Hi Marta, we need a small uncrewed survey boat that maps the bottom of reservoirs, docks and river mouths with a multibeam sonar. Our buyers are integrators who each fit it out for one customer's site. Count on 40 a year. I'd like the build under 12,000 euros without the sonar set, with tooling paid off by the first forty boats.

Two people carry it down a slipway, so 55 kg at most with the sonar set aboard. For the van: 1.8 m long, 850 mm wide, and 520 mm high once anything tall is off. Payload is 15 kg. The sonar set takes 6 kg of that, and the integrator adds the rest, with fixings, power and Ethernet but no new holes in the boat. It surveys at 3 knots for four hours, makes 4 knots to get home, turns on the spot beside a quay wall and draws no more than 250 mm. Customers have chargers for 25.9 V packs and change packs by hand on the bank. The operator wants a camera that turns, side lights, and a stop that works both aboard and by radio.

Fixed parts: the sonar head is 176 x 104 mm and 134 mm tall, held by four M6 screws at 140 x 76 mm, and it must look into open water. The two satellite antennas screw onto 5/8-11 UNC and must sit at least 1.2 m apart to give heading. Any lifting point takes 300 N, a tow 300 N, and someone will grab the aft antenna support with 200 N. The closed hull and all outside electronics are IP67, in salt water and 35 °C sun. No finger may reach a blade. Set down on concrete, it mustn't rest on the sonar. If it's holed, it should still float.

# The design

**What the boat has to take**

1. **Loads.** At 55 kg, a boat hanging from two lifting points puts 55 × 9.81 / 2 = 270 N on each, so 300 N covers a steady carry, but hardly a stumble. For chop I take 4 g on the antennas: 0.72 kg × 4 × 9.81 = 28 N. The mass budget is 41 kg with the sonar set.

**Sonar in open water, cabin dry**

2. **Hull.** One hull carries everything, and its stern divides into two sponsons with a tunnel between them. A catamaran would split the electrics between two narrow hulls with a hatch each, and leave no middle for the sonar. Each sponson has a flat pad for a thruster.

3. **Sonar well.** A sonar on an outside pole would strike first and sit off the centreline. Instead the head hangs in a flooded well, through an opening of 182 x 110 mm that clears it by 3 mm all round. Its array stands 42 mm below the bottom. An aluminium adapter closes the well with fourteen M4 screws and an O-ring squeezed by (2.5 − 1.9) / 2.5 = 24 %.

4. **Standing ashore.** A keel ahead of the sonar and two skegs aft all reach 60 mm below the bottom, 18 mm deeper than the array.

**Steering without a rudder**

5. **Two thrusters, 470 mm apart.** A single propeller of the same total disc area needs a duct √2 times larger, 156 mm instead of 110. Under the same bottom that adds 46 mm to a draught of about 200 mm, and a rudder cannot turn her without driving her ahead. Unequal thrust steers her, and opposed thrust turns her on the spot.

6. **Motors.** Flooded outrunners need no shaft seal and no gearbox. Rated torque is 1.0 N m at 3,400 rpm, which is 356 W each. At an assumed 36 % efficiency and 5 knots (2.57 m/s) that gives 356 × 0.36 / 2.57 = 50 N a side. The propeller sits on the rotor bell, so the 8 mm shaft carries no drive torque. At the 1.3 N m peak, each of its two screws, 14 mm out, takes 1.3 / 0.028 = 46 N. Flanged laminate bushes take the thrust, wetted through grooves.

7. **Guards.** Gaps just under 10 mm would stop the standard 12 mm test finger, but not a small child's. So each has a further ring midway, 2 mm thick, which leaves at most (10 − 2) / 2 = 4 mm. The skegs reach 15 mm below the ducts.

8. **Heat.** The speed controllers sit on aluminium plates that the sea wets through windows in the hull. A fan blows cabin air through the sonar processor and along the wet bottom.

**Shells for forty boats a year**

9. **Vacuum-formed ASA, 3 mm.** Every 10,000 euros of tooling adds 250 euros to each of the first forty boats. That rules out injection moulds of this size, and hand laminating costs mould time on every boat. Forming needs only a plug, but wants draft and open shapes, so hull and deck part in one plane at the sheer.

10. **Frames.** Thin shells need backing. Bulkheads, stringers and sole are laser-cut ABS that lock together by tabs. Strips 15 mm high lie partly in the hull and partly in the deck and make the joint.

11. **Lifting points.** A 3 mm deck would flex under a handle, so nylon knees carry each handle's load to the joint strip.

**Antennas far apart, boat low in the van**

12. **Bow pole and stern gantry.** The antennas stand 1,521 − 162 = 1,359 mm apart. A gantry folded forward onto the hatch would rest on the 128 mm width of its crossbar: 60 + 366 + 128 = 554 mm, over the limit. So the pole unscrews by hand, and the gantry lifts off as one once its plugs and two bolts are out.

13. **Gantry posts.** These are 36 x 2 mm aluminium tubes. 200 N at the crossbar's mid-height acts 446 mm above the socket mouths: 100 N × 446 mm / 1,721 mm³ = 26 MPa in each. Pulled at the bar's end, 350 mm from the middle, the nearer post takes 200 × 550 / 400 = 275 N and 71 MPa. Each socket stands in the corner of the aft bulkhead and a web, bonded and held by five M5 screws.

**Work on the bank**

14. **Hatch.** The opening is 622 x 378 mm, with two quarter-turn latches. The lid weighs about 2.2 kg with its centre 0.4 m from the pivot, so it needs 9 N m to hold. Two friction hinges give 22 N m.

15. **Energy.** Two packs of 650 Wh and 4.3 kg flank the well, low down. One 8.6 kg pack would be awkward to lift and could not sit in the middle. Straps and plugs open by hand.

16. **Wiring.** Each pack has its own fuse, then a combiner, isolator and contactor feed both speed controllers. The stop button and the radio relay are in series with the contactor's coil. Box sockets are coded so that no plug fits a socket with other pins or volts. Motor leads run down the transom in slit conduits, so a thruster comes off with its lead.

17. **Integrator's share.** Twelve M5 inserts in the sole and a fused Ethernet and 24 V socket.

18. **Water inside.** A leak sensor starts a pump and warns the operator. Foam gives 9.5 + 2 × 3.4 = 16 litres.

**Making**

- Hull, deck, hatch, crossbar, sonar well: formed, then routed or jig-drilled.
- Frames, joint strips, coaming, gaskets: laser cut.
- Aluminium plates and trays: laser cut, then bent or drilled; the O-ring's groove is milled. Those in the sea are hard anodised or painted.
- Knees, fins, keel, post sockets, thruster bodies, propellers: nylon powder printed, which needs no tooling. Fits are bored or reamed.
- Tube feet, pole socket, bushes, shafts: turned. Tubes and foam: sawn.
- Bought: motors, controllers, packs, sonar set, antennas, camera, lamps, latches, hinges, handles, connectors.

**Assembly and service**

1. Fit keel, drain, well and interlocked frames to the hull.
2. Clamp cooling plates and skegs, then screw on the thrusters.
3. Fit sonar, processor, trays and electronics box, then the aft bulkhead with post sockets and power panel.
4. Fit out the deck upside down, including joint strips and pole socket, and bond it down.
5. Bolt the posts in and bond the crossbar onto them in place, so the boat is their jig.
6. Stow the socket caps, load the packs, fit the hatch, test for leaks and float her.

In service, a thruster comes off with two screws and its deck plug. The zinc anodes on the skegs are renewed each season.

**Check against the brief**

The model that follows is not released until handles, tow eye and gantry have passed their proof loads.

- Cost, 12,000 euros with tooling paid off by forty boats: not costed. Parts, labour and tooling must be priced before release. Formed shells, laser-cut frames and printed parts serve it.
- Mass, 55 kg: met on the 41 kg budget. Frames, foam and fittings may bring her to about 47 kg, so weigh the first boat.
- Van, 1,800 x 850 x 520 mm: met. About 1,620 mm long over the transom leads, 762 mm wide, about 460 mm high over the foredeck fins with pole and gantry off.
- Payload, 15 kg: fixings, power and Ethernet met; trim to be tested.
- Four hours at 3 knots: to be tested. 1,300 Wh / 4 h = 325 W, less at most 145 W for electronics, leaves 180 W for propulsion, with nothing set aside for the way home. Measure the draw at 3 and 4 knots, then work out that reserve.
- 4 knots: to be tested.
- Turning on the spot: to be tested.
- Draught, 250 mm: about 200 mm estimated, to be tested.
- 25.9 V packs changed by hand: met.
- Camera, side lights, both stops: met; the camera pans 175° each way.
- Sonar and antenna interfaces: met, with four M6 screws at 140 x 76 mm and 5/8-11 UNC threads. Antenna spacing 1,359 mm, at least 1,200 needed: met.
- Handle and tow, 300 N: to be proof-loaded. The handles must hold 1.5 × 300 = 450 N, since 270 N of boat leaves little for a stumble on the slipway.
- Gantry, 200 N: posts met, 71 MPa at worst against a yield of about 240. Sockets and bonded post heads to be proof-loaded, with about 0.3° of tilt expected at the sockets.
- IP67: to be tested. The hatch gasket is the open point: its 12 mm sponge closes to 7 mm beside the latches, but only to 9 mm where lid and deck give most. If it leaks there, the hatch frame must be made stiffer. The crossbar itself drains; the units on it are sealed. With the gantry off, its two sockets would be open to the cabin, so a rubber cap closes each. It reaches 20 mm in, because the bore meets the deck at a slant, and is kept in the beam beside the hatch.
- Heat: about 47 °C in the cabin, 60 °C in the electronics box and 63 °C in the sonar processor estimated, to be checked against the units' ratings and tested. Salt: anodising, paint and zinc, to be tested.
- Fingers: met, a small child's too, with gaps of at most 4 mm at the rings. The further rings cover about a fifth of the water's way, which costs some thrust and catches more weed; the speed and endurance tests must show that she can afford it.
- Concrete: met, 18 mm clear under the array.
- Afloat when holed: to be tested. The foam alone lifts 16 kg; shells, packs and the sealed box must displace the rest. Sum their volumes first, for 47 kg and 9 kg more of instruments, and add foam if they fall short.

Trade-offs I accept: the lid is pressed down by hand while latching. About a litre stays in the bilge for the drain plug. The adapter's seat lies near the waterline, so the sonar comes out only ashore.

design.py (build123d, millimetres) builds the pieces and their assembly, and ends with product, the parts list, where each made piece names the folder of its shop programs. Its other words: bodies: what moves as one, the first standing still; joins: how the copies of a body hold; joints: a tree, each at 0 in the pose drawn; after: joints that move first; holds_by: the pair that keeps a setting, or hand, or load; stops: copies that meet at the end of a range; cables: drawn only; order: each copy with the way it comes from, and how far; show: about six seconds of the product at work; yearly: how many are made in a year; spec: the ratings, loads, sizes and flows of such a product; drives: what moves each axis; tools: tool points with their payload; balances: it walks, flies, swims or balances. Part 1 of 5:

FILE: design.py
"""Uncrewed survey boat, 1.6 m. X runs aft from the stem head, Z up from the keel; port is -Y. STAND sets her on her keel and skegs."""
import functools
import math

from build123d import *


# ---------------------------------------------------------------- hull and deck
LENGTH, HALF_BEAM, QUARTER, ENTRY, CORNER = 1600, 381, 374, 1150, 16
SHEER, DECK_TOP, SEAM = 260, 360, 0.18  # adhesive fills the seam between hull and deck
WALL = 3
RUBBER_T, RUBBER_FITTED = 2, 1.6  # flat seals under the fittings of hull, deck and crossbar
STATIONS = [0, 4, 16, 45, 110, 192, 290, 420, 590, 750, 900, 1100, 1300, 1460]
# Control lines of the deck: height, stem, stern, set-in at the side, set-in at the quarter, length of the round nose
DECK_LINES = [(260, 0, 1600, 0, 0, 5), (300, 47, 1580, 7, 9, 42), (330, 298, 1548, 33, 36, 176), (350, 425, 1516, 70, 73, 159), (360, 530, 1488, 98, 100, 115), (360, 590, 1464, 112, 114, 95)]
# Control lines of the hull: height, stem, stern, half-breadth amidships and at the quarter
HULL_LINES = [(260, 0, 1600, 381, 374), (190, 22, 1594, 368, 366), (115, 70, 1588, 362, 362), (75, 130, 1584, 320, 345), (12, 260, 1580, 220, 300), (0, 400, 1578, 155, 250)]
RAMP_X, PAD_X, PAD_Z = 1100, 1295, 80  # the bottom rises to a flat pad under each sponson; she floats 3 degrees by the stern
TUNNEL_W, TUNNEL_Z, TUNNEL_LEAN, CHINE_R = 190, 172, 12, 12
HATCH_X, HATCH_L, HATCH_W, HATCH_R, GUTTER, RECESS_D = 1035, 680, 436, 14, 11, 16
OPENING_L, OPENING_W, OPENING_R, COAMING_W, COAMING_T = 622, 378, 12, 16, 6
SEAL_W, SEAL_T = 7, 12  # soft sponge: 7 mm high beside the latches and 9 mm where lid and deck give most
CARLING_L, CARLING_H, CARLING_T, CARLING_END, CARLING_TAPER = HATCH_L, 80, WALL, 22, 240  # a beam under each side of the coaming
CARLING_HOLES, CARLING_CHORD = [(0, 52), (62, 52), (123, 46), (176, 38.4), (219, 24)], 12  # distance from its middle and diameter, the fourth to stow a post socket's cap; the strip above them
SKIRT, PANEL_H, PANEL_RUN, BORDER, FORK_X, GROOVE = 13, 6, 12, 26, -107, 3
DRAIN_R, DRAINS = 7, [((693, 205), 68, 15), ((1372, 205), 48, 12)]  # start, swing from aft, fall
FINS = [((190, 14), (345, 192)), ((318, 34), (464, 226)), ((450, 66), (586, 266))]  # inner and outer end
FIN_H, FIN_TOP = 50, 144
FIN_BLEND = [(14, -1.5), (9, 1.6), (5.5, 6), (2.5, 15)]  # half-width and height above the deck
HANDLES_X, HANDLE_IN, HANDLE_PITCH, HANDLE_H, HANDLE_SEAT, BACKING_T = [725, 1348], 49, 117, 41, 12, 4
KNEE_W, KNEE_T, KNEE_IN, KNEE_HEEL = 22, 12, 42, (62, -37)  # knees take each handle's load down to the gunwale
EYE_X, EYE_D, EYE_SCREWS = 82, 48, [(3, 7), (3, -7)]
MOTOR_PLUG_X, CABLE_Y, CONDUIT_Z, CONDUIT_L, MOTOR_LEAD = 1565, 193, 175, 130, 6.5
MOTOR_THREAD, MOTOR_SHANK, MOTOR_FLANGE, MOTOR_COUPLING, MOTOR_ELBOW = 25, 16, 36, 23, (19, 33)  # size M23 power connector on an M25 shank; the elbow's height and reach
KEEL_X, KEEL_H, KEEL_WALL, KEEL_SCREWS = 603, 60, 4, [(-60, 0), (60, 0)]  # runs ahead of the sonar head and 18 mm deeper
KEEL_FLANGE, KEEL_ROOT, KEEL_TIP, KEEL_SWEEP = (132, 30), (122, 20), (65, 10), 30  # half-length and half-width

# ---------------------------------------------------------------- frames
FRAME_T, FORE_T, FORE_X, AFT_X, STRINGER_Y, SOLE_Z, SOLE_T, GUNWALE = 5, 4, 560, 1455, 118, 90, 6, 15
SOLE_TOP, SOLE_END, BOND = SOLE_Z + SOLE_T, 1210, 1.5  # all that stands in the hull leaves a bond line under the deck
STRIP_ENDS, STERN_STRIP_IN, BUTT, LEDGE_PLAY = (FORE_X - 15, AFT_X + 20), 22, 3, 3  # the joint strips come down with the deck: they butt clear of the bulkheads, with gaps for its shrinkage
BOW_STRIP, SIDE_STRIP, STERN_STRIP = SHEER + 7, SHEER + 6.9, SHEER + 4  # tops of the joint strips, where each touches both shells
HAND_HOLE, HAND_HOLE_Z, LIMBERS, THWART_W = (380, 130, 40), 258, (620, 1070), (56, 24)
BOW_FOAM, BOW_FOAM_Z, BOW_FOAM_TAPER = (250, 380, 100), 90, 24
SIDE_FOAM, SIDE_FOAM_AT = (450, 75, 100), (312, 160)
TAB, TAB_PLAY, TABS_X, TAB_Z = 30, 0.4, (700, 1120), 60  # the frames lock into each other before they are bonded
BREASTHOOK_L, FORE_LIMBER_Y, AFT_LIMBER_Y, LEAD_SLOT, HOSE_Z = 90, 55, 148, (245, 262), 176
GIRDER_X, GIRDER_TOP, GIRDER_LAP = 1270, 135, 110
POST_WEB_X, POST_WEB_TABS = 1392, (150, 290)  # a web beside each post joins deck, aft bulkhead and bottom

# ---------------------------------------------------------------- hatch hinges and latches
HINGE_X, HINGE_Z, HINGE_Y, HATCH_OPEN = 655, 343, 175, 100  # goosenecks under the foredeck
ARM_T, ARM_W, ARM_R, ARM_LEG, ARM_BOLTS, CHEEK, HINGE_EAR = 5, 20, 84, -128, [105, 165], 16, (-24, -4)
BARREL_D, SPINDLE_D, SPINDLE_SQUARE, ARM_FACE = 18, 12, 8, -CHEEK - 1 - ARM_T
LID_FRAME, LID_FRAME_X, LID_FRAME_RIM, LID_FRAME_T = (530, 2 * HINGE_Y - ARM_T, 50), 1003, 20, 1.5  # stiffens the lid against its gasket
LID_HORN, LID_DROP, LID_TAPER = 70, 24, 230  # its side rails run on past the latches, and taper to the depth of its ends
PACKER, PACKER_Y = (50, 20, 8), HINGE_Y - 16  # rubber: it shears as the lid warms, so the lid stays flat on its gasket
PACKERS = [(x, y, 0) for x in (870, 1000, 1130, 1245, 1308) for y in (-PACKER_Y, PACKER_Y)] + [(x, y, 90) for x in (751, 1255) for y in (-65, 65)]  # x, y, turn
LATCH_X, LATCH_Y, LATCH_D, LATCH_BODY, LATCH_DEPTH = 1305, 111, 58, 48, 32
CAM_R, CAM_W, CAM_T, CAM_SQUARE = 50, 16, 3, 7
LID_TOP = DECK_TOP + PANEL_H
LIP_Z, LID_FRAME_Z = DECK_TOP - RECESS_D, LID_TOP - WALL - PACKER[2]
KEEPER_T = LIP_Z - WALL - (LID_TOP + RUBBER_FITTED - LATCH_DEPTH)

# ---------------------------------------------------------------- pole and gantry
POLE_X, POLE_D, POLE_FOOT, POLE_L, TUBE_WALL, COWL_Z = 162, 22, 232, 535, 2, 648
POLE_SOCKET_R, POLE_SOCKET_FLOOR, POST_SOCKET_R, SLIDE, MOUTH = 16, 36, 23.5, 0.1, 1.2  # the sockets are bored, with a lead-in
POLE_MOUTH_Z, POST_MOUTH_Z, MOUTH_L, POLE_COLLAR_Z = 58, 76, 4, 40
POLE_VENT, POLE_VENTS_Z, CAP_AT = 3, (2, -22.5), (775, -208)  # air and water leave the socket at its shoulder and beside the jack; its cap is stowed in the sole
# Turned feet, bonded into the tubes: length, bore, middle of the groove, its root diameter and width, the O-ring's bore and cord; squeezed by a quarter
POLE_END, POST_END = (20, 8, 10, 18.4, 3.3, 18, 2.5), (36, 22, 26, 31.7, 4, 31, 3)
POLE_THREAD, POLE_THREAD_L, POLE_ROOT, POLE_RELIEF, SPIGOT_L, SPIGOT_PLAY = 16, 18, 13.8, 3, 24, 0.3
COWL_HOLE = COWL_Z - POLE_FOOT - 8
POST_X, POST_Y, POST_D, POST_L, RAKE, POST_SUNK = 1426, 200, 36, 530, 12.5, 88
POST_BOLT, POST_BOLT_TURN, BUNG_Z, BUNG_T = 12, 20, POST_L - 22, 4  # the bolts point forward and inboard at the hatch opening
POST_WAIST, POST_BOLT_L, POST_NUT, POST_BOSS = (29, 5.4), 20, 29, 33.5  # root and width of the groove that a bolt bears in; radii of its nut and boss
POST_CHEEK, POST_DEPTH, POST_PEG, TUBE_PLAY = 24, 140, (8, -75), 0.3  # a socket's inboard face and depth, its peg's diameter and height, its play round the painted tube
CHEEK_SCREWS, BACK_SCREWS = [(16, -20), (16, -128), (-16, -128)], [(10, -25), (10, -125)]  # along or across the boat, and height from the deck
POST_NECK, POST_RING = 45, (55, 2)  # a ring on the deck closes the gap round each socket's neck, which stands free in its hole
UNC_D, UNC_PITCH, STUD_L, STUD_COLLAR, STUD_SPIGOT = 15.875, 2.309, 17, 6, 24  # 5/8-11 UNC survey thread
STUD_SPIGOT_D, STUD_ROOT, STUD_RELIEF = 17.7, 12.6, 4
BAR_X, BAR_Z, BAR_W, BAR_L, BAR_H, BAR_R, BAR_DRAFT = 1515, 762, 128, 700, 64, 9, 3
BAR_TOP = BAR_Z + BAR_H
HEAD_SCREWS, HEAD_PEGS = [(x, y) for x in (-46, 46) for y in (-18, 18)], [(-34, 0), (34, 0)]
GNSS_AT, ROD_AT, WHIP_AT, RECEIVER_AT = (1521, 0), (1519, -209), (1519, -274), (1519, 252)
ENTRIES, ENTRY_D, ENTRY_H, ENTRY_SCREWS = [((1514, 127), 160), ((1514, -146), -125)], 66, 18, [(-6, 17), (-6, -17)]
ENTRY_MOUTH, ENTRY_SILL, ENTRY_SEAL_X, ENTRY_SEAL_T, ENTRY_WAYS = 14, 1.5, 27, 4, [[(-3, 4), (3, 4)], [(0, 3)]]  # leads: across, diameter
N_D, N_PITCH, N_THREAD, N_NUT, TNC_D, TNC_PITCH, SMA_D, SMA_PITCH = 15.875, 1.058, 19.5, 3, 11.1, 0.907, 6.35, 0.706  # N 5/8-24, TNC 7/16-28, SMA 1/4-36
DOUBLER, DOUBLER_Y = (58, 115, 3), -242  # spreads a knock on the rod or the whip
RECEIVER_SCREWS = [(x, y) for x in (-28, 28) for y in (-12, 28)]
BUTTON_Y, LAMP_SCREWS, BAR_DRAINS = -143, [(-18, 0), (18, 0)], [(0, -320), (0, 320)]
CAMERA_Z, CAMERA_R, CAMERA_DOWN, CAMERA_BASE = 708, 36, 19, 12
CAMERA_SCREWS = [(34 * math.cos(math.radians(a)), 34 * math.sin(math.radians(a))) for a in (0, 120, 240)]

# ---------------------------------------------------------------- thrusters: Z aft along the shaft, Y up
THRUSTER_X, THRUSTER_Y, THRUSTER_Z = 1420, 235, PAD_Z - 70
DUCT_R, DUCT_OUT, DUCT_L, HUB_R, PROP_R, PROP_PITCH = 45.5, 55, 68, 26, 44, 115
BLADE = [(17, 30, 4.5), (26, 36, 3.8), (35, 40, 2.8), (45, 27, 1.8)]  # radius, chord, thickness
WEB, TUBE_D, TUBE_L, BUSH_D, BUSH_L, BUSH_FLANGE = 6, 16, 24.5, 12, 8, 3
THRUST_D, THRUST_T, WATERWAY = 20, 1.5, (2, 1)  # the thrust face is grooved and flooded
SHAFT_D, SHAFT_L, SHAFT_SEAT, SHAFT_RUN, SHAFT_TIGHT, COLLAR_D, COLLAR_L = 8, 52, 5, 7.9, 8.04, THRUST_D, 8
SHAFT_HEAD, SHAFT_NECK, END_FLOAT = (11, 1.5), (7, 4.4), 0.2  # diameter and length of the head and of the groove for the set screw
COLLAR_Z = -WEB - BUSH_FLANGE - END_FLOAT
STATOR_D, STATOR_Z, STATOR_L, ROTOR_D, ROTOR_END, LEAD_Y = 36, 4, 20, 46, 34, 14.5
ARM_END, ARM_SCREW_Z, ARM_SCREW_R, GUARD_R, GUARD_T, NOSE_SEAT = 50, 7, 52.5, 51, 3, 10
NOSE_SCREWS, PROP_SCREWS = [(-18, 0), (18, 0)], [(-14, 0), (14, 0)]
BRACKET_L, BRACKET_W, BRACKET_T, BRACKET_X, BRACKET_BOLTS = 196, 46, 10, 1435, [(-80, 0), (80, 0)]
DUCT_PAD_Z, DUCT_INSERTS = 34, [(x, y) for x in (-9.5, 9.5) for y in (-9.5, 9.5)]
COOLER, COOLER_WINDOW, COOLER_PITCH, COOLER_PLAY = (200, 90, 12), (120, 52), 42.5, 1  # unscrewed, a plate slides forward from under the bulkhead
COOLER_BOLTS = [(k * COOLER_PITCH, y) for y in (-36, 36) for k in range(-2, 3)]  # plate and skeg clamp skin and gasket between them all round the window
ESC, ESC_X, ESC_SCREWS = (64, 44, 24), -40, [(x, y) for x in (-28, 28) for y in (-27, 27)]
SKEG_OUT, SKEG_T, SKEG_H, SKEG_TOP, SKEG_FOOT, SKEG_SHOE = 68, 3, PAD_Z + KEEL_H, 210, 90, 24
SKEG_FLANGE, BRACKET_TOP, GIRDER_Y = SKEG_OUT + COOLER[1] / 2, PAD_Z - SKEG_T, THRUSTER_Y + COOLER[1] / 2 + COOLER_PLAY
ANODE, ANODE_DROP = (36, 7), 30  # zinc on each skeg guards skeg, bracket and cooling plate, which the screws join electrically
LEAD_X, LEAD_Z, LEAD_LOOP = THRUSTER_X - 31, BRACKET_TOP - BRACKET_T - 3.5, 152
CLAMPS = [(LEAD_X + 48, LEAD_LOOP), (1553, CABLE_Y)]  # clips of the motor lead
DRAIN_AT, DRAIN_NECK, DRAIN_FLANGE = (1072, -70), 22, 9  # at the foot of the ramp, the lowest place afloat
BILGE_SEAT, BILGE_AT, PUMP_AT, LEAK_AT = (92, 56, 21), (1074, -178), (1090, -178), (1044, -178)  # beside the electronics box, under an opening in the sole
VENT_AT, OUTLETS = (1548, 0), [(1552, -42), (1552, 42)]  # in the tunnel's roof: the pump's outlet, and the well's air bleed
ELBOW_H, ELBOW_L, BILGE_LEADS_Z = 13, 28, 60  # the hose elbows' height and reach; the pump's and sensor's leads cross under the sole
BARB_D, BARB_GRIP, PUMP_BARB, HOSE, HOSE_BEND = 10, 13, (42, 24), (9.5, 13.5), 45  # the pump's barb: reach and height; the hose: bore and outside
COOLER_Z = PAD_Z + WALL + RUBBER_FITTED

# ---------------------------------------------------------------- sonar, batteries and electrics
WELL_X, WELL_L, WELL_W, WELL_R, WELL_TOP, WELL_FLANGE, WELL_MOUTH = 850, 280, 168, 21, 84, 20, (222, 110)
ADAPTER, RING_T, RING_BED = (258, 146, 6), 8, 0.15  # the ring has the adapter's outline, and lies on a bed of adhesive
ADAPTER_Z, WELL_CORNER = WELL_TOP + RING_BED + RING_T, 12
WELL_CORD, WELL_GROOVE, WELL_LAND = 2.5, (3.3, 1.9), 3.75  # the O-ring is squeezed by 24 % with 120 N a screw; its groove's width and depth, and its middle outside the mouth
WELL_BOLTS = [(55 * k, y) for k in range(-2, 3) for y in (-65, 65)] + [(x, y) for x in (-121, 121) for y in (-22, 22)]
SONAR_X, SONAR_BOLTS, SONAR_LEAD, PROBE_AT, BLEED_AT = -16, [(x, y) for x in (-86, 54) for y in (-38, 38)], (-84, 0), (96, -18), (94, 36)
SONAR_H, ARRAY_R, SONAR_GAP = 134, 52, 3  # the array stands 42 mm below the keel line and sees 80 degrees to each side
PROBE_D, PROBE_L, PROBE_WINDOW = 26, 128, (96, 122)  # its window is 6 to 32 mm below the keel line
PROBE_SLEEVE, SLEEVE_FLANGE = 18, (28, 1.5)  # nylon keeps its titanium off the adapter
SONAR_TOP, SONAR_SEAL = (176, 104, 14), (3, 6)  # the seal's set-in, outside and inside
IMU, IMU_FOOT, IMU_SCREWS, IMU_DOWELS = (76, 64, 56), 5, [(x, y) for x in (-54, 22) for y in (-40, 40)], [(-16, -40), (-16, 40)]
IMU_DOWEL_FIT, IMU_SLOT_L = 4.04, 5  # the unit is bought with a hole for one dowel and a slot, in line with both, for the other
PROCESSOR, PROCESSOR_X, PROCESSOR_SCREWS = (96, 200, 66), 622, [(x, y) for x in (-34, 34) for y in (-110, 110)]
PROCESSOR_PLUGS, PROCESSOR_PLUG_Z = {"probe": -64, "inertial": -32, "head": 0, "timing": 32, "sonar": 64}, 44
# The fan draws the cabin's air through the processor's fins and drives it aft along the wetted bottom, to rise under the electronics box.
# With 78 W aboard, 35 C, full sun and water of 28 C, the cabin stays near 47 C, the box near 60 C and the processor near 63 C.
FAN, FAN_T, FAN_BORE, FAN_SCREWS = 92, 25, 88, [(x, y) for x in (-41.25, 41.25) for y in (-41.25, 41.25)]
FAN_PLUG, FAN_PLUG_AT, FAN_WAYS = (14, 36, 12), (686, 61), (20, 102)  # the fan hangs on the processor and lifts out with it; its lead comes up through the sole to a plug
PACK, PACK_X, PACK_Y, PACK_PLUG_X = (260, 105, 120), 888, 133, 108  # both packs lift straight out through the hatch
SHEET_T, PAD_T, PAD_FITTED, STRAP_W, STRAP_T, STRAPS_X = 2, 8, 5.8, 25, 1.2, (-65, 65)
TRAY = (PACK[0] + 0.6 + 2 * SHEET_T, PACK[1] + 0.6 + 2 * SHEET_T, 24)
TRAY_SCREWS, TRAY_WINDOW = [(x, y) for x in (-115, 115) for y in (-32, 32)], (180, 56, 12)
PACK_FUSE = ((1007, 240), (44, 26, 20), [(-13, 0), (13, 0)])  # 170 mm of lead from its pack
PAYLOAD_INSERTS = [(x, side * y) for x in (780, 860, 940) for side in (-1, 1) for y in (235, 275)]  # M5, for instruments beside the sonar set
BOX, BOX_X, BOX_LID, BOX_WALL, MOUNT_H, CHASSIS_Z = (240, 300, 104), 1145, 18, 1.5, 20, 11
BOX_Z, UNDER_BOX = SOLE_TOP + MOUNT_H, SOLE_TOP + MOUNT_H / 2
BOX_MOUNTS, BOX_LUG = [(x, side * y) for x, y in ((-137, 64), (52, 162)) for side in (-1, 1)], (20, 3)  # on lugs outside the box, whose width and thickness these are
CHASSIS_SCREWS = [(x, y) for x in (-88, 88) for y in (-136, 136)]
LID_SCREWS = [(x, y) for x in (-110, 110) for y in (-140, 140)]
# Units on the chassis: place, size
COMPUTER, GNSS_UNIT, AUTOPILOT, RADIO = ((-53, -66), (96, 124, 52)), ((-55, 82), (74, 94, 26)), ((45, 85), (46, 82, 22)), ((-55, 15), (80, 32, 30))
BOARD_AT, BOARD, BOARD_T, STANDOFF = (48, -48), (96, 140), 1.6, 8
BOARD_HOLES = [(x, y) for x in (-43, 43) for y in (-65, 65)]
BOARD_PLUGS = {"supply": (38, -52), "coil": (38, -35), "stop": (38, -18), "lamps": (38, -1), "port": (40, 16), "starboard": (40, 32), "leak": (40, 48), "sensor": (22, 62), "pilot": (-3, 62), "receiver": (-27, 62),
               "12 V": (-38, -48), "sonar": (-38, -24), "payload": (-38, -10), "camera": (-38, 4), "fan": (-38, 18), "pump": (-38, 32), "5 V": (-38, 50)}
# Sockets in the aft wall: across, height above the box's floor
SOCKETS = {"supply": (-120, 58), "coil": (-86, 58), "gantry": (-52, 58), "port": (-18, 58), "starboard": (16, 58), "sensor": (84, 58),
           "rod": (-103, 86), "whip": (-69, 86), "receiver": (33, 86), "camera": (67, 86), "aft GNSS": (101, 86)}
SIDE_SOCKETS = {"bow GNSS": (-75, 80), "timing": (-42, 80), "sonar": (-9, 80), "bilge": (24, 80)}
PAYLOAD_SOCKET = (24, 80)  # in the port wall
# No plug fits a socket with other pins or volts. Piece, thread, pitch, kind:
SOCKET_KINDS = {"supply": ("Supply socket", 12, 1.5, "M12 L-coded"), "coil": ("Coil socket", 12, 1.5, "M12 T-coded"), "gantry": ("Gantry socket", 12, 1.5, "M12 A-coded 8-pole"),
                "bilge": ("Bilge socket", 12, 1.5, "M12 A-coded 12-pole"), "camera": ("Camera socket", 12, 1.5, "M12 X-coded"),
                "sonar": ("Survey socket", 12, 1.5, "M12 Y-coded Ethernet and 24 V"), "payload": ("Survey socket", 12, 1.5, "M12 Y-coded Ethernet and 24 V"),
                "port": ("Port throttle socket", 8, 1, "M8 3-pole"), "starboard": ("Starboard throttle socket", 8, 1, "M8 4-pole"), "sensor": ("Sensor socket", 8, 1, "M8 B-coded 5-pole"),
                "receiver": ("Receiver socket", 8, 1, "M8 6-pole"), "timing": ("Timing socket", 8, 1, "M8 8-pole"),
                "bow GNSS": ("GNSS jack", TNC_D, TNC_PITCH, "TNC 50 ohm coaxial"), "aft GNSS": ("GNSS jack", TNC_D, TNC_PITCH, "TNC 50 ohm coaxial"),
                "rod": ("Radio jack", TNC_D, TNC_PITCH, "reverse TNC 50 ohm coaxial"), "whip": ("Modem jack", SMA_D, SMA_PITCH, "SMA 50 ohm coaxial")}
PLUG_L, SOCKET_L = 36, 12
PANEL, PANEL_Z, PANEL_BOLTS = (320, 140), 262, [(x, y) for x in (-150, 150) for y in (-58, 58)]
# Switchgear on the panel: place, size, terminal studs
COMBINER = ((110, 22), (56, 64, 24), [(14, -20), (-14, -20), (0, 20)])
ISOLATOR = ((30, 22), (64, 64, 30), [(22, 22), (-22, 22)])
SENSOR = ((-35, 22), (28, 64, 20), [(0, 20), (0, -20)])
CONTACTOR = ((-100, 22), (56, 56, 46), [(13, 0), (-13, 0)])
BUSBAR = ((0, -42), (150, 22, 14), [(x, 0) for x in (-56, -28, 0, 28, 56)])
PORT_FUSE, STARBOARD_FUSE, SERVICE_FUSE = [((x, -40), (26, 44, 20), [(0, 13), (0, -13)]) for x in (124, -124, -94)]
TERMINAL_L = 12
LANE, PACK_LANE, SADDLE_WAY = {"sonar": 198, "timing": 204, "bow GNSS": 209}, 250, (20, 8)  # cables lie on the sole, clear of the batteries' way out
SADDLES = [(780, LANE["timing"]), (990, LANE["timing"]), (1150, -PACK_LANE), (1150, PACK_LANE)]

BOTTOM, TOP = (Align.CENTER, Align.CENTER, Align.MIN), (Align.CENTER, Align.CENTER, Align.MAX)
SIDES = (-1, 1)
PITCH = {3: 0.5, 4: 0.7, 5: 0.8, 6: 1, 12: 1.5, 16: 1.5, 23: 1, 25: 1.5}


def tan(angle):
    return math.tan(math.radians(angle))


def toward(angle):
    return Vector(math.cos(math.radians(angle)), math.sin(math.radians(angle)), 0)


def holes(points, d, z0, z1):
    """Round holes along Z in the piece that is being built."""
    for x, y in points:
        add(Solid.make_cylinder(d / 2, z1 - z0, Plane((x, y, z0))), mode=Mode.SUBTRACT)


def bore(place, d, z0, z1):
    """A round hole along the Z of a place."""
    add(Solid.make_cylinder(d / 2, z1 - z0, Plane(place).offset(z0)), mode=Mode.SUBTRACT)


def turned(*profile):
    """A solid of revolution about Z through (radius, height) corners."""
    return Solid.revolve(Face(Wire.make_polygon([(r, 0, z) for r, z in profile])), 360, Axis.Z)


def feet(unit):
    """The two screws under a bought unit, at opposite corners."""
    length, width = unit[1][:2]
    return [(s * (length / 2 - 7), s * (width / 2 - 7)) for s in SIDES]


# ================================================================ the moulded shapes
def half_breadth(x):
    return HALF_BEAM * (1 - max(0, 1 - (x + 5) / ENTRY) ** 3.2) - (HALF_BEAM - QUARTER) * (max(0, x - 1100) / 500) ** 2


def round_the_boat(side, z, stern, quarter):
    """A level line: one side, closed by the transom and mirrored."""
    r = CORNER
    side = side + [(stern - 3 * r, quarter + 0.6), (stern - 1.5 * r, quarter), (stern - 0.38 * r, quarter - 0.38 * r), (stern, quarter - 1.5 * r), (stern, quarter - 3 * r), (stern, quarter / 2), (stern, 0)]
    return [Vector(x, y, z) for x, y in side[::-1]] + [Vector(x, -y, z) for x, y in side[1:-1]]


def deck_line(z, stem, stern, set_in, quarter_in, nose):
    side = []
    for station in STATIONS:
        x = stem + station / LENGTH * (stern - stem)
        side.append((x, (half_breadth(x) - set_in - (quarter_in - set_in) * (station / LENGTH) ** 4) * math.sqrt(1 - max(0, 1 - (x - stem) / nose) ** 2)))
    return round_the_boat(side, z, stern, half_breadth(stern) - quarter_in)


def hull_line(z, stem, stern, beam, quarter):
    side = []
    for station in STATIONS:
        aft = max(0, 2 * station / LENGTH - 1) ** 2
        wide = half_breadth(station) * math.sqrt(1 - max(0, 1 - station / DECK_LINES[0][5]) ** 2)
        side.append((stem + station / LENGTH * (stern - stem), wide * ((1 - aft) * beam / HALF_BEAM + aft * quarter / QUARTER)))
    return round_the_boat(side, z, stern, quarter)


@functools.cache
def skin(which, inset=0):
    """Hull or deck, faired through its control lines and run on past the sheer; inset gives the room inside a wall."""
    lines, way = ([deck_line(*row) for row in DECK_LINES], 1) if which == "deck" else ([hull_line(*row) for row in HULL_LINES], -1)
    count, steps, wires = 14, [0], []

    def level(v):
        return [sum((p * (math.comb(5, k) * v ** k * (1 - v) ** (5 - k)) for k, p in enumerate(column)), Vector()) for column in zip(*lines)]

    for a, b in zip(lines[0], lines[0][1:] + lines[0][:1]):
        steps.append(steps[-1] + (b - a).length / LENGTH)
    for k in range(-1, count + 1):
        v = max(k / count, -0.04)
        row, ahead, moved = level(v), level(v + 0.001), []
        for i, p in enumerate(row):
            back, on, up = p - row[i - 1], row[(i + 1) % len(row)] - p, (ahead[i] - p).normalized()
            q = p + up.cross(back / back.length ** 2 + on / on.length ** 2).normalized() * way * inset
            if k in (-1, count) and abs(up.Z) > 0.01:  # the end lines stay level
                q += up * ((p.Z - (way * inset if k > 0 else 0) - q.Z) / up.Z)
            elif k == count:
                q = p + Vector(0, 0, -way * inset)
            moved.append(q)
        wires.append(Wire([Edge.make_spline(moved, periodic=True, parameters=steps)]))
    return Solid.make_loft(wires)


@functools.cache
def on_deck(x, y):
    """The point of the deck above x, y and its normal."""
    return max(skin("deck").find_intersection_points(Axis((x, y, 0), (0, 0, 1))), key=lambda hit: hit[0].Z)


def across_deck(a, b, lift=0):
    """The place midway between two points of the deck, X from one to the other."""
    (p, m), (q, n) = on_deck(*a), on_deck(*b)
    along = (q - p).normalized()
    return Plane((p + q) / 2, along, m + n - along * (m + n).dot(along)).offset(lift).location


def deck_pad(x, y, lift):
    return across_deck((x - 1, y), (x + 1, y), lift)


HANDLES = [across_deck(*[(x + dx, side * (half_breadth(x + dx) - HANDLE_IN)) for dx in (-HANDLE_PITCH / 2, HANDLE_PITCH / 2)], 1.2) for side in SIDES for x in HANDLES_X]
HANDLE_FEET = [place * Pos(s * HANDLE_PITCH / 2, 0, 0) for place in HANDLES for s in SIDES]
EYE = deck_pad(EYE_X, 0, 1)
MOTOR_SEATS = [deck_pad(MOTOR_PLUG_X, side * CABLE_Y, 0.6) for side in SIDES]
FIN_SEATS = {(k, side): across_deck(*[(x, side * y) for x, y in ends]) for k, ends in enumerate(FINS) for side in SIDES}
POSTS = [Location((POST_X, side * POST_Y, DECK_TOP), (0, RAKE, 0)) * Pos(0, 0, -POST_SUNK) for side in SIDES]
COOLERS = [Location((BRACKET_X, side * THRUSTER_Y, 0)) for side in SIDES]


@functools.cache
def hull_body(inset=0):
    ramp = math.degrees(math.atan2(PAD_Z, PAD_X - RAMP_X))
    pad, roof = PAD_Z + inset, TUNNEL_Z + inset
    top = TUNNEL_W / 2 + inset * tan(45 - TUNNEL_LEAN / 2)
    foot, wide = top + (roof - pad) * tan(TUNNEL_LEAN), HALF_BEAM + 40
    slope = Plane((RAMP_X, 0, 0), z_dir=(-tan(ramp), 0, 1)).offset(inset)
    with BuildPart() as cutaway:
        with BuildSketch(Plane.YZ.offset(RAMP_X - 100)) as across:
            Polygon((wide, -20), (wide, pad), (foot, pad), (top, roof), (-top, roof), (-foot, pad), (-wide, pad), (-wide, -20), align=None)
            fillet([v for v in across.vertices() if abs(abs(v.X) - top) < 0.01], 18 + inset)
            fillet([v for v in across.vertices() if abs(abs(v.X) - foot) < 0.01], 18 - inset)
        extrude(amount=LENGTH / 2)
        split(bisect_by=slope, keep=Keep.BOTTOM)
        fillet([e for e in cutaway.edges() if all(abs(slope.to_local_coords(e @ t).Z) < 0.01 for t in (0, 0.5, 1)) and (e @ 0.5).Z > pad - 0.01], 10 + inset)
    with BuildPart() as body:
        add(skin("hull", inset))
        add(cutaway.part, mode=Mode.SUBTRACT)
        fillet(body.edges(Select.NEW), CHINE_R - inset)
    return body.part


@functools.cache
def deck_body(inset=0):
    grow = GUTTER + inset * tan(41)
    with BuildPart() as recess:
        with BuildSketch(Plane((HATCH_X, 0, LIP_Z - inset))):
            RectangleRounded(HATCH_L + 2 * grow, HATCH_W + 2 * grow, HATCH_R + grow)
        extrude(amount=2 * RECESS_D, taper=-8)
        fillet(recess.edges().group_by(Axis.Z)[0], 6 + inset)
    with BuildPart() as body:
        add(skin("deck", inset))
        for place, r in [(foot, 17) for foot in HANDLE_FEET] + [(seat, MOTOR_FLANGE / 2 + 2) for seat in MOTOR_SEATS] + [(EYE, EYE_D / 2 + 1)]:  # flat seats
            with Locations(place * Pos(0, 0, -inset)):
                Cone(r - inset * tan(10) + 12 / tan(20), r - inset * tan(10), 12, rotation=(0, 0, 90), align=TOP)
        add(recess.part, mode=Mode.SUBTRACT)
        fillet([e for e in body.edges(Select.NEW) if (e @ 0.5).Z > DECK_TOP - inset - 2], 10 - inset)
        for (x, y), swing, fall in DRAINS:
            for side in SIDES:
                way = toward(side * swing)
                with BuildSketch(Plane((x, side * y, LIP_Z + 9), Vector(0, 0, 1).cross(way), way - Vector(0, 0, tan(fall)))) as groove:
                    tip = 8 - (8 + inset) / math.sin(math.radians(25))
                    Polygon((0, tip), (60 * tan(25), tip + 60), (-60 * tan(25), tip + 60), align=None)
                    fillet(groove.vertices().sort_by(Axis.Y)[0], 8 + inset)
                extrude(amount=240, mode=Mode.SUBTRACT)
                fillet(body.edges(Select.NEW), DRAIN_R - inset)
    return body.part


@functools.cache
def lid_body(inset=0):
    front, back, edge = BORDER - HATCH_L / 2, HATCH_L / 2 - BORDER, HATCH_W / 2 - BORDER
    fork = (FORK_X - front) * 0.9
    slope = math.degrees(math.atan2(PANEL_H, PANEL_RUN))
    shrink = inset * tan(slope / 2)
    with BuildPart() as body:
        with BuildSketch(Plane.XY.offset(-SKIRT - 8)):
            RectangleRounded(HATCH_L + 1 - 2 * inset, HATCH_W + 1 - 2 * inset, HATCH_R - inset)
        extrude(amount=SKIRT + 8 - inset, taper=4)
        fillet(body.edges().group_by(Axis.Z)[-1], 5 - inset)
        panels = [[(front, -fork + GROOVE), (FORK_X - GROOVE, 0), (front, fork - GROOVE)]]
        panels += [[(FORK_X + GROOVE, s * GROOVE), (back, s * GROOVE), (back, s * edge), (front, s * edge)][::s] for s in SIDES]
        for corners in panels:
            with BuildSketch(Plane.XY.offset(-inset)) as panel:
                Polygon(*corners, align=None)
                fillet(panel.vertices(), PANEL_RUN + 2)
                if inset:
                    offset(amount=-shrink)
            extrude(amount=PANEL_H, taper=90 - slope)
    return body.part


def cover_body(length, width, height, r, draft, inset):
    """A drawn box with round corners, standing on Z = 0 and run on below it."""
    run = 12
    grow = run * tan(draft) - inset
    with BuildPart() as body:
        with BuildSketch(Plane.XY.offset(-run)):
            RectangleRounded(length + 2 * grow, width + 2 * grow, r + grow)
        extrude(amount=run + height - inset, taper=draft)
        fillet(body.edges().group_by(Axis.Z)[-1], 6 - inset)
    return body.part


def bar_body(inset=0):
    return cover_body(BAR_W, BAR_L, BAR_H, BAR_R, BAR_DRAFT, inset)


def well_body(inset=0):
    with BuildPart() as body:
        add(cover_body(WELL_L + 2 * WALL, WELL_W + 2 * WALL, WELL_TOP - WALL, WELL_R + WALL, 3, inset))
        split(bisect_by=Plane.XY.offset(-inset))
        with Locations((0, 0, WALL - inset)):
            Box(WELL_L + 120, WELL_W + 120, 20, align=TOP)
        fillet([e for e in body.edges(Select.NEW) if abs((e @ 0.5).Z - WALL + inset) < 0.01], 5 + inset)
    return body.part


def room(plane):
    """The inside of the closed boat where a plane cuts it, in that plane's coordinates."""
    faces = []
    for body, keep in ((hull_body(WALL), Keep.BOTTOM), (skin("deck", WALL + BOND), Keep.TOP)):
        for face in body.intersect(Face.make_rect(4 * LENGTH, 4 * LENGTH, plane)) or []:
            faces += face.split(Plane.XY.offset(SHEER), keep).faces() if abs(plane.z_dir.Z) < 0.5 and face.bounding_box().max.Z > SHEER else [face]
    return [plane.to_local_coords(face) for face in faces]


# ================================================================ shells
HULL_DRILLED = ([((BRACKET_X + x, side * THRUSTER_Y + y, PAD_Z), 5.5) for side in SIDES for x, y in COOLER_BOLTS + BRACKET_BOLTS] + [((KEEL_X + x, y, 0), 5.5) for x, y in KEEL_SCREWS]
                + [((*VENT_AT, TUNNEL_Z), 12.5)] + [((x, y, TUNNEL_Z), 16.5) for x, y in OUTLETS])
SONAR_OPENING = (SONAR_TOP[0] + 2 * SONAR_GAP, SONAR_TOP[1] + 2 * SONAR_GAP, SONAR_TOP[2] + SONAR_GAP)
HULL_ROUTED = [((WELL_X + PROBE_AT[0], PROBE_AT[1]), PROBE_D + 4), (DRAIN_AT, DRAIN_NECK + 0.4)]
DECK_DRILLED = [(foot, 6.6) for foot in HANDLE_FEET] + [(seat, MOTOR_THREAD + 0.5) for seat in MOTOR_SEATS] + [(EYE * Pos(x, y), 5.5) for x, y in EYE_SCREWS]
POLE_HOLE, POST_HOLE, COVER_HOLE = POLE_D + 2 * MOUTH, (POST_NECK + 4, POST_NECK + 3), (POST_D + 3, POST_D + 0.8)
POST_HOLES = [(POST_X, side * POST_Y) for side in SIDES]


def bar_wall(angle, along=0):
    """A place on a side of the crossbar, halfway up, with Z outward and Y up; angle 0 is aft."""
    out = toward(angle)
    reach = (BAR_W if angle % 180 == 0 else BAR_L) / 2 - BAR_H / 2 * tan(BAR_DRAFT)
    return Plane(out * reach + Vector(BAR_X, along, BAR_Z + BAR_H / 2), Vector(0, 0, 1).cross(out), out + Vector(0, 0, tan(BAR_DRAFT))).location


BAR = Location((BAR_X, 0, BAR_Z))
LAMPS, BUTTON = [bar_wall(side * 90) for side in SIDES], bar_wall(180, BUTTON_Y)
ENTRY_SEATS = [Location((x, y, BAR_TOP), (0, 0, turn)) for (x, y), turn in ENTRIES]
RECEIVER = Location((*RECEIVER_AT, BAR_TOP))
BAR_DRILLED = [(BAR.inverse() * place, d) for place, d in
               [(Pos(*GNSS_AT, BAR_TOP), 16.5), (Pos(*ROD_AT, BAR_TOP), 16.5), (Pos(*WHIP_AT, BAR_TOP), 6.6)] + [(seat * Pos(-2, 0), 20) for seat in ENTRY_SEATS]
               + [(seat * Pos(x, y), 3.4) for seat in ENTRY_SEATS for x, y in ENTRY_SCREWS] + [(RECEIVER * Pos(x, y), 4.5) for x, y in RECEIVER_SCREWS]]
BAR_DRILLED += [(BAR.inverse() * place, d) for place, d in [(lamp * Pos(x, y), 4.5) for lamp in LAMPS for x, y in LAMP_SCREWS] + [(lamp, 6) for lamp in LAMPS] + [(BUTTON, 16.5)]]


def make_hull():
    with BuildPart() as hull:
        add(hull_body())
        split(bisect_by=Plane.XY.offset(SHEER - SEAM / 2), keep=Keep.BOTTOM)
        add(hull_body(WALL), mode=Mode.SUBTRACT)
        with BuildSketch(Plane((WELL_X + SONAR_X, 0, 0))):
            RectangleRounded(*SONAR_OPENING)  # the bottom closes the well round the sonar head
        with BuildSketch(*[Plane(place).offset(PAD_Z) for place in COOLERS]):
            RectangleRounded(*COOLER_WINDOW, 10)  # the water reaches the cooling plates here
        extrude(amount=2 * WALL, both=True, mode=Mode.SUBTRACT)
        for point, d in HULL_ROUTED:
            holes([point], d, -1, WALL + 1)
        for point, d in HULL_DRILLED:
            bore(Location(point), d, -1, WALL + 1)
    return hull.part


def make_keel():
    """Guards the sonar head, and carries the bow ashore under the fore bulkhead."""
    with BuildPart() as hollow:
        for x, z, (length, width) in ((0, 0, KEEL_ROOT), (KEEL_SWEEP, 1.5 * KEEL_WALL - KEEL_H, KEEL_TIP)):
            with BuildSketch(Plane((x, 0, z))):
                Ellipse(length - 3 * KEEL_WALL, width - KEEL_WALL)
        loft()
        with Locations(KEEL_SCREWS):
            Box(14, 2 * KEEL_ROOT[1], KEEL_H, align=TOP, mode=Mode.SUBTRACT)  # webs for the inserts
    with BuildPart() as keel:
        for x, z, size in ((0, -KEEL_WALL, KEEL_ROOT), (KEEL_SWEEP, -KEEL_H, KEEL_TIP)):
            with BuildSketch(Plane((x, 0, z))):
                Ellipse(*size)
        loft()
        with BuildSketch():
            Ellipse(*KEEL_FLANGE)
        extrude(amount=-KEEL_WALL)
        add(hollow.part, mode=Mode.SUBTRACT)
        holes(KEEL_SCREWS, 6, -8, 0)
    return keel.part


def make_deck():
    with BuildPart() as deck:
        add(deck_body())
        split(bisect_by=Plane.XY.offset(SHEER + SEAM / 2))
        add(deck_body(WALL), mode=Mode.SUBTRACT)
        with BuildSketch(Plane.XY.offset(SHEER)):
            with Locations((HATCH_X, 0)):
                RectangleRounded(OPENING_L, OPENING_W, OPENING_R)
            with Locations(POST_HOLES):
                SlotOverall(*POST_HOLE)
            with Locations((POLE_X, 0)):
                Circle(POLE_HOLE / 2)
        extrude(amount=DECK_TOP, mode=Mode.SUBTRACT)
        for place, d in DECK_DRILLED:
            bore(place, d, -WALL - 1, 1)
    return deck.part


def make_hatch():
    with BuildPart() as lid:
        add(lid_body())
        split(bisect_by=Plane.XY.offset(-SKIRT))
        add(lid_body(WALL), mode=Mode.SUBTRACT)
        holes([(LATCH_X - HATCH_X, side * LATCH_Y) for side in SIDES], LATCH_BODY + 1, 0, PANEL_H)
    return lid.part


def make_crossbar():
    with BuildPart() as bar:
        add(bar_body())
        split(bisect_by=Plane.XY)
        add(bar_body(WALL), mode=Mode.SUBTRACT)
        for place, d in BAR_DRILLED:
            bore(place, d, -WALL - 1, 1)
    return bar.part


def make_sonar_well():
    """It floods: its air leaves through the bleed hose, which opens above the waterline in the tunnel."""
    with BuildPart() as well:
        add(well_body())
        Box(WELL_L + 2 * WELL_FLANGE, WELL_W + 2 * WELL_FLANGE, 2 * WELL_TOP, mode=Mode.INTERSECT)
        add(well_body(WALL), mode=Mode.SUBTRACT)
        split(bisect_by=Plane.XY)
        with BuildSketch(Plane.XY.offset(WELL_TOP)):
            RectangleRounded(*WELL_MOUTH, WELL_CORNER)
        extrude(amount=-3 * WALL, mode=Mode.SUBTRACT)
    return well.part


def make_fin(k, side):  # a separate piece since the sheet cannot be drawn so thin
    """A wash fin; its foot blends into the deck, to which it is bonded under a template."""
    seat = FIN_SEATS[k, side]
    base = math.dist(*FINS[k])

    def deck(x, y):
        above = (seat * Pos(x, y)).position
        return Plane(seat).to_local_coords(on_deck(above.X, above.Y)[0]).Z

    with BuildPart() as fin:
        for along, wide, high in ((-0.52, 0.3, 0.15), (-0.44, 0.75, 0.65), (-0.25, 1, 1), (0, 1, 1), (0.25, 1, 1), (0.44, 0.75, 0.65), (0.52, 0.3, 0.15)):
            with BuildSketch(Plane.YZ.offset(along * base)):
                with BuildLine():
                    left, right = ([(s * wide * y, deck(along * base, s * wide * y) + (high * z if z > 0 else z)) for y, z in FIN_BLEND] for s in SIDES)
                    Spline(*left)
                    Line(left[-1], right[-1])
                    Spline(*right[::-1])
                    Polyline(right[0], (right[0][0], -14), (left[0][0], -14), left[0])
                make_face()
        loft()
        for rise, length, width in ((-8, base + 6, 8), (FIN_H + 4, FIN_TOP, 4)):
            with BuildSketch(Plane.XY.offset(rise)):
                SlotOverall(length, width)
        loft()
        add(seat.inverse() * skin("deck"), mode=Mode.SUBTRACT)
    return fin.part


def make_conduit():
    """Shields the motor cable on the transom, against which its back is bonded."""
    with BuildPart() as conduit:
        with BuildSketch():
            with Locations((9, 0)):
                Circle(9)
            Rectangle(9, 18, align=(Align.MIN, Align.CENTER))
            with Locations((9, 0)):
                Circle(6, mode=Mode.SUBTRACT)
                Rectangle(MOTOR_LEAD - 0.5, 10, align=(Align.CENTER, Align.MIN), mode=Mode.SUBTRACT)  # the lead is pressed in from inboard
        extrude(amount=CONDUIT_L / 2, both=True)
    return conduit.part

# ================================================================ frames
def strip_edge(x):
    """The inner edge of the joint strip."""
    return half_breadth(x) - GUNWALE - 6 - 1200 / x ** 1.1


def ledges(x):
    """What a bulkhead loses for the side strips to lie on it."""
    edge = strip_edge(x) - LEDGE_PLAY
    return [Pos(side * (edge + GUNWALE * 2), SIDE_STRIP - GUNWALE) * Rectangle(GUNWALE * 4, DECK_TOP, align=(Align.CENTER, Align.MIN), mode=Mode.PRIVATE) for side in SIDES]


def make_fore_bulkhead():
    with BuildPart() as frame:
        with BuildSketch():
            add(room(Plane.YZ.offset(FORE_X)))
            add(ledges(FORE_X), mode=Mode.SUBTRACT)
            with Locations([(side * FORE_LIMBER_Y, WALL) for side in SIDES]):
                Circle(12, mode=Mode.SUBTRACT)  # limber holes
            with Locations([(side * (STRINGER_Y + FRAME_T / 2), TAB_Z) for side in SIDES]):
                Rectangle(FRAME_T + TAB_PLAY, TAB + TAB_PLAY, mode=Mode.SUBTRACT)
            with Locations((0, HAND_HOLE_Z)):
                RectangleRounded(*HAND_HOLE, mode=Mode.SUBTRACT)  # way into the bow
            with Locations((0, BOW_FOAM_Z + BOW_FOAM[2] / 2)), GridLocations(165, 0, 3, 1):
                SlotOverall(145, 68, mode=Mode.SUBTRACT)
            with Locations([(side * 250, HAND_HOLE_Z - 8) for side in SIDES]):
                Circle(42, mode=Mode.SUBTRACT)
            with Locations([(side * FORE_LIMBER_Y, TAB_Z) for side in SIDES]):
                Circle(22, mode=Mode.SUBTRACT)
        extrude(amount=FORE_T)
    return frame.part


def make_aft_bulkhead():
    with BuildPart() as frame:
        with BuildSketch():
            add(room(Plane.YZ.offset(AFT_X + FRAME_T)))
            with Locations([(side * HALF_BEAM, PAD_Z + 38) for side in SIDES]):
                Circle(64, mode=Mode.SUBTRACT)  # limber holes
            with Locations([(side * AFT_LIMBER_Y, PAD_Z + WALL) for side in SIDES]):
                Circle(12, mode=Mode.SUBTRACT)
            add(ledges(AFT_X + FRAME_T), mode=Mode.SUBTRACT)
            with Locations([(side * THRUSTER_Y, COOLER_Z + COOLER[2] + COOLER_PLAY) for side in SIDES]):
                Rectangle(COOLER[1] + 2 * COOLER_PLAY, PAD_Z, align=(Align.CENTER, Align.MAX), mode=Mode.SUBTRACT)  # it bridges the cooling plates
            with Locations([(side * (GIRDER_Y + FRAME_T / 2), GIRDER_LAP) for side in SIDES]):
                Rectangle(FRAME_T + TAB_PLAY, PAD_Z, align=(Align.CENTER, Align.MAX), mode=Mode.SUBTRACT)
            with Locations([(side * LEAD_SLOT[0], LEAD_SLOT[1] + 60) for side in SIDES]):
                SlotCenterToCenter(120, 2 * MOTOR_LEAD, rotation=90, mode=Mode.SUBTRACT)  # the motor leads are laid in as the deck comes down
            with Locations([(y, HOSE_Z) for _, y in OUTLETS]):
                Circle(9, mode=Mode.SUBTRACT)
            with Locations([(side * 245, 175) for side in SIDES]):
                Circle(42, mode=Mode.SUBTRACT)
            with Locations([(side * (POST_Y - POST_CHEEK - FRAME_T / 2), z) for side in SIDES for z in POST_WEB_TABS]):
                Rectangle(FRAME_T + TAB_PLAY, TAB + TAB_PLAY, mode=Mode.SUBTRACT)
            with Locations([(side * (POST_Y + y), DECK_TOP + z) for side in SIDES for y, z in BACK_SCREWS]):
                Circle(2.75, mode=Mode.SUBTRACT)
            with Locations([(side * POST_Y, DECK_TOP + POST_PEG[1]) for side in SIDES]):
                Circle((POST_PEG[0] + TAB_PLAY) / 2, mode=Mode.SUBTRACT)
            with Locations([(side * 300, DECK_TOP - 14) for side in SIDES]):
                Circle(36, mode=Mode.SUBTRACT)  # clears the drains
            with Locations((0, PANEL_Z)):
                RectangleRounded(PANEL[0] - 44, PANEL[1] - 16, 10, mode=Mode.SUBTRACT)
                with Locations(PANEL_BOLTS):
                    Circle(2.5, mode=Mode.SUBTRACT)
        extrude(amount=FRAME_T)
    return frame.part


def make_stringer():
    with BuildPart() as stringer:
        with BuildSketch():
            add(room(Plane.XZ.offset(-STRINGER_Y - FRAME_T)))
            with Locations((FORE_X + FORE_T, 0)):
                Rectangle(SOLE_END - FORE_X - FORE_T, SOLE_Z, align=Align.MIN, mode=Mode.INTERSECT)
            with Locations((WELL_X, SOLE_Z / 2 + 2)), GridLocations(130, 0, 3, 1):
                SlotOverall(100, 52, mode=Mode.SUBTRACT)
            with Locations((BILGE_AT[0], BILGE_LEADS_Z)):
                SlotOverall(64, 32, mode=Mode.SUBTRACT)  # for the leads of pump and leak sensor
            with Locations([(x, WALL) for x in LIMBERS]):
                Circle(12, mode=Mode.SUBTRACT)  # bilge water runs to the pump
            with Locations([(x, SOLE_Z) for x in TABS_X]):
                Rectangle(TAB, 2 * SOLE_T - TAB_PLAY)
            with Locations((FORE_X + FORE_T, TAB_Z)):
                Rectangle(2 * FORE_T - TAB_PLAY, TAB)
        extrude(amount=FRAME_T)
    return stringer.part


def make_skeg_girder():
    """Backs a skeg from the ramp to the transom; it is halved into the aft bulkhead."""
    with BuildPart() as girder:
        with BuildSketch():
            add(room(Plane.XZ.offset(-GIRDER_Y - FRAME_T)))
            Polygon((GIRDER_X, 0), (LENGTH, 0), (LENGTH, GIRDER_TOP), (GIRDER_X + 70, GIRDER_TOP), (GIRDER_X, PAD_Z + 10), align=None, mode=Mode.INTERSECT)
            with Locations((AFT_X + FRAME_T / 2, GIRDER_LAP)):
                Rectangle(FRAME_T + TAB_PLAY, PAD_Z, align=(Align.CENTER, Align.MIN), mode=Mode.SUBTRACT)
        extrude(amount=FRAME_T)
    return girder.part


def make_post_web():
    """Takes a post's moment as shear between deck and bottom; it is tabbed into the aft bulkhead."""
    with BuildPart() as web:
        with BuildSketch():
            add(room(Plane.XZ.offset(POST_CHEEK + FRAME_T - POST_Y)))
            corners = [(POST_WEB_X + 30, 0), (AFT_X, 0), (AFT_X, DECK_TOP), (POST_WEB_X + 10, DECK_TOP), (POST_WEB_X, LIP_Z - 10), (POST_WEB_X, DECK_TOP - POST_DEPTH - 20)]
            Polygon(*corners, align=None, mode=Mode.INTERSECT)
            with Locations([(AFT_X, z) for z in POST_WEB_TABS]):
                Rectangle(2 * FRAME_T - TAB_PLAY, TAB)
            with Locations([(POST_X + x, DECK_TOP + z) for x, z in CHEEK_SCREWS]):
                Circle(2.75, mode=Mode.SUBTRACT)
        extrude(amount=FRAME_T)
    return web.part


SOLE_INSERTS = [(PACK_X + x, side * PACK_Y + y) for side in SIDES for x, y in TRAY_SCREWS] + [(PROCESSOR_X + x, y) for x, y in PROCESSOR_SCREWS]
SOLE_MOUNTS = [(BOX_X + x, y) for x, y in BOX_MOUNTS]
FUSE_SCREWS = [(PACK_FUSE[0][0] + x, side * PACK_FUSE[0][1] + y) for side in SIDES for x, y in feet(PACK_FUSE)]


def make_sole():
    with BuildPart() as sole:
        with BuildSketch():
            add(room(Plane.XY.offset(SOLE_Z)))
            with Locations((FORE_X + FORE_T, 0)):
                Rectangle(SOLE_END - FORE_X - FORE_T, LENGTH, align=(Align.MIN, Align.CENTER), mode=Mode.INTERSECT)
            with Locations((WELL_X, 0)):
                RectangleRounded(ADAPTER[0] + 12, ADAPTER[1] + 8, 17, mode=Mode.SUBTRACT)
            with Locations((PACK_X, 0)):
                RectangleRounded(2 * STRAPS_X[1] + STRAP_W + 15, 2 * PACK_Y + TRAY[1] + 8, 6, mode=Mode.SUBTRACT)  # the straps pass under the trays
            with Locations((BOX_X - 35, 0)):
                RectangleRounded(150, 190, 30, mode=Mode.SUBTRACT)  # cooled air rises here
            with Locations([(BOX_X - 41, side * 185) for side in SIDES]):
                RectangleRounded(152, 92, 16, mode=Mode.SUBTRACT)  # a hand reaches pump and leak sensor
            with Locations([(x, side * (y + HALF_BEAM / 2)) for x, y in ((FORE_X, 140), (SOLE_END, 268)) for side in SIDES]):
                RectangleRounded(350, HALF_BEAM, 30, mode=Mode.SUBTRACT)
            with Locations((PROCESSOR_X, 0)):
                RectangleRounded(FAN + 3, FAN + 3, 5, mode=Mode.SUBTRACT)
            with Locations((FAN_PLUG_AT[0] - 10, FAN_WAYS[0])):
                SlotOverall(32, 10, mode=Mode.SUBTRACT)
            with Locations((FAN_PLUG_AT[0], FAN_WAYS[1])):
                Circle(7, mode=Mode.SUBTRACT)
            with Locations(CAP_AT):
                Circle(POLE_HOLE / 2, mode=Mode.SUBTRACT)
            with Locations([(x, side * (STRINGER_Y + FRAME_T / 2)) for x in TABS_X for side in SIDES]):
                Rectangle(TAB + TAB_PLAY, FRAME_T + TAB_PLAY, mode=Mode.SUBTRACT)
            with Locations(FUSE_SCREWS):
                Circle(2.25, mode=Mode.SUBTRACT)
            with Locations(PAYLOAD_INSERTS):
                Circle(3, mode=Mode.SUBTRACT)
            with Locations(SOLE_INSERTS):
                Circle(2.5, mode=Mode.SUBTRACT)
            with Locations(SOLE_MOUNTS):
                Circle(3.3, mode=Mode.SUBTRACT)
        extrude(amount=SOLE_T)
    return sole.part


def waterline(which, z):
    """The inside of hull or deck at a height, laid on Z = 0."""
    return skin(which, WALL).intersect(Face.make_rect(4 * LENGTH, 4 * LENGTH, Plane.XY.offset(z)))[0].moved(Pos(0, 0, -z))


def gunwale(x0, x1, top, one_side=False):
    """A length of the joint strip that lies half in the hull and half in the deck."""
    with BuildPart() as strip:
        with BuildSketch():
            add(waterline("deck", top))
            if x1 == LENGTH:  # round the stern the two shells lean differently
                add(waterline("hull", top - GUNWALE), mode=Mode.INTERSECT)
            with BuildLine():
                inside = [(x, strip_edge(x)) for x in STATIONS[4:] + [LENGTH - STERN_STRIP_IN]]
                Spline((42, 0), *inside)
                Line(inside[-1], (LENGTH - STERN_STRIP_IN, 0))
                mirror(about=Plane.XZ)
            make_face(mode=Mode.SUBTRACT)
            if x0 < POLE_X:  # a thwart steps the bow pole
                with Locations((POLE_X, 0)):
                    reach = half_breadth(POLE_X + THWART_W[0])
                    half = [(THWART_W[1] / 2, -reach), (THWART_W[0] / 2, 0), (THWART_W[1] / 2, reach)]
                    Polygon(*half, *[(-x, -y) for x, y in half], align=None)
                    Circle(POLE_SOCKET_R + SEAM, mode=Mode.SUBTRACT)
                add(waterline("deck", top), mode=Mode.INTERSECT)
            with Locations((x0, 0)):
                Rectangle(x1 - x0, LENGTH, align=(Align.MIN, Align.MIN if one_side else Align.CENTER), mode=Mode.INTERSECT)
        extrude(amount=GUNWALE)
    return strip.part


def make_bow_gunwale():
    return gunwale(0, STRIP_ENDS[0] - BUTT, BOW_STRIP)


def make_breasthook():
    """Ties the stem, carries the bow strip, and floors the gap ahead of it, which is filled with adhesive."""
    with BuildPart() as hook:
        with BuildSketch():
            add(waterline("hull", BOW_STRIP - GUNWALE - FRAME_T))
            Rectangle(BREASTHOOK_L, LENGTH, align=(Align.MIN, Align.CENTER), mode=Mode.INTERSECT)
        extrude(amount=FRAME_T)
    return hook.part


def make_side_gunwale():
    return gunwale(*STRIP_ENDS, SIDE_STRIP, one_side=True)


def make_stern_gunwale():
    return gunwale(STRIP_ENDS[1] + BUTT, LENGTH, STERN_STRIP)


def make_bow_foam():
    length, width, height = BOW_FOAM
    with BuildPart() as foam:
        with BuildSketch():
            Trapezoid(width + length * tan(BOW_FOAM_TAPER), length, 90 - BOW_FOAM_TAPER, rotation=90)
        extrude(amount=height / 2, both=True)
    return foam.part


def make_side_foam():
    with BuildPart() as foam:
        Box(*SIDE_FOAM)
    return foam.part


def make_bilge_seat():
    """A level step on the turn of the bilge, for pump and leak sensor."""
    length, width, top = BILGE_SEAT
    with BuildPart() as seat:
        with BuildSketch():
            RectangleRounded(length, width, 8)
        extrude(amount=-top)
        with BuildSketch(Plane((0, 5, -2))), GridLocations(length / 2 - 2, 0, 2, 1):
            RectangleRounded(length / 2 - 6, width - 18, 4)
        extrude(amount=-top, mode=Mode.SUBTRACT)
        add(Pos(*BILGE_AT, top).inverse() * hull_body(WALL), mode=Mode.INTERSECT)
    return seat.part


def flat_ring(outer, inner, thickness, bolts=(), d=5.5):
    with BuildPart() as ring:
        with BuildSketch():
            RectangleRounded(*outer)
            if inner:
                RectangleRounded(*inner, mode=Mode.SUBTRACT)
        extrude(amount=thickness)
        holes(bolts, d, 0, thickness)
    return ring.part


def round_the_opening(inner, outer, thickness):
    return flat_ring(*[(OPENING_L + 2 * grow, OPENING_W + 2 * grow, OPENING_R + grow) for grow in (outer, inner)], thickness)


def make_coaming():
    return round_the_opening(0, COAMING_W, COAMING_T)


def make_hatch_gasket():
    return round_the_opening((COAMING_W - SEAL_W) / 2, (COAMING_W + SEAL_W) / 2, SEAL_T)


def make_carling():
    """Bonded on edge under the hatch's lip, it holds the side deck up against the gasket."""
    half, belly = CARLING_L / 2, CARLING_L / 2 - CARLING_TAPER
    with BuildPart() as carling:
        with BuildSketch():
            Polygon((-half, 0), (-half, -CARLING_END), (-belly, -CARLING_H), (belly, -CARLING_H), (half, -CARLING_END), (half, 0), align=None)
            for x, d in CARLING_HOLES:
                with Locations([(u, -CARLING_CHORD - d / 2) for u in {-x, x}]):
                    Circle(d / 2, mode=Mode.SUBTRACT)
        extrude(amount=CARLING_T)
    return carling.part


def make_handle_knee(k):
    """A rib under each foot of a handle, bonded to the deck, and a rail between them, bonded to the gunwale."""
    place, under, (y, z) = HANDLES[k], -WALL - KNEE_T, KNEE_HEEL
    out = SIDES[place.position.Y > 0]
    heel = [(y, z), (y, 2 * z), (2 * y, 2 * z), (2 * y, WALL)]
    with BuildPart() as knee:
        with BuildSketch(*[Plane.YZ.offset(s * HANDLE_PITCH / 2) for s in SIDES]):
            Polygon(*[(out * u, v) for u, v in [(-KNEE_IN, WALL), (-KNEE_IN, under), (KNEE_W - 4, under)] + heel][::out], align=None)
        extrude(amount=KNEE_W / 2, both=True)
        with BuildSketch(Plane.YZ):
            Polygon(*[(out * u, v) for u, v in [(y - 2, WALL)] + heel][::out], align=None)
        extrude(amount=HANDLE_PITCH / 2, both=True)
        split(bisect_by=Plane(place.inverse() * Pos(0, 0, SIDE_STRIP + SEAM / 2)))
        add(place.inverse() * deck_body(WALL), mode=Mode.INTERSECT)
        holes([(s * HANDLE_PITCH / 2, 0) for s in SIDES], 6.6, under, 0)
    return knee.part


def make_eye_backing():
    with BuildPart() as disc:
        Cylinder(20, BACKING_T, align=BOTTOM)
        holes(EYE_SCREWS, 5.5, 0, BACKING_T)
    return disc.part


# ================================================================ hatch hinges and latches; about the pivot, X aft, Y up
def make_hinge_arm():
    knee = toward(ARM_LEG) * ARM_R
    with BuildPart() as arm:
        with BuildSketch():
            SlotCenterPoint(knee / 2, knee, ARM_W)
            with BuildLine(mode=Mode.PRIVATE) as neck:
                CenterArc((0, 0), ARM_R, ARM_LEG, -ARM_LEG)
            SlotArc(neck.edge(), ARM_W)
            SlotCenterPoint(((ARM_R + ARM_BOLTS[1]) / 2, 0), (ARM_BOLTS[1], 0), ARM_W)
            Rectangle(SPINDLE_SQUARE + 0.1, SPINDLE_SQUARE + 0.1, mode=Mode.SUBTRACT)
        extrude(amount=ARM_T)
        holes([(x, 0) for x in ARM_BOLTS], 5.5, 0, ARM_T)
    return arm.part
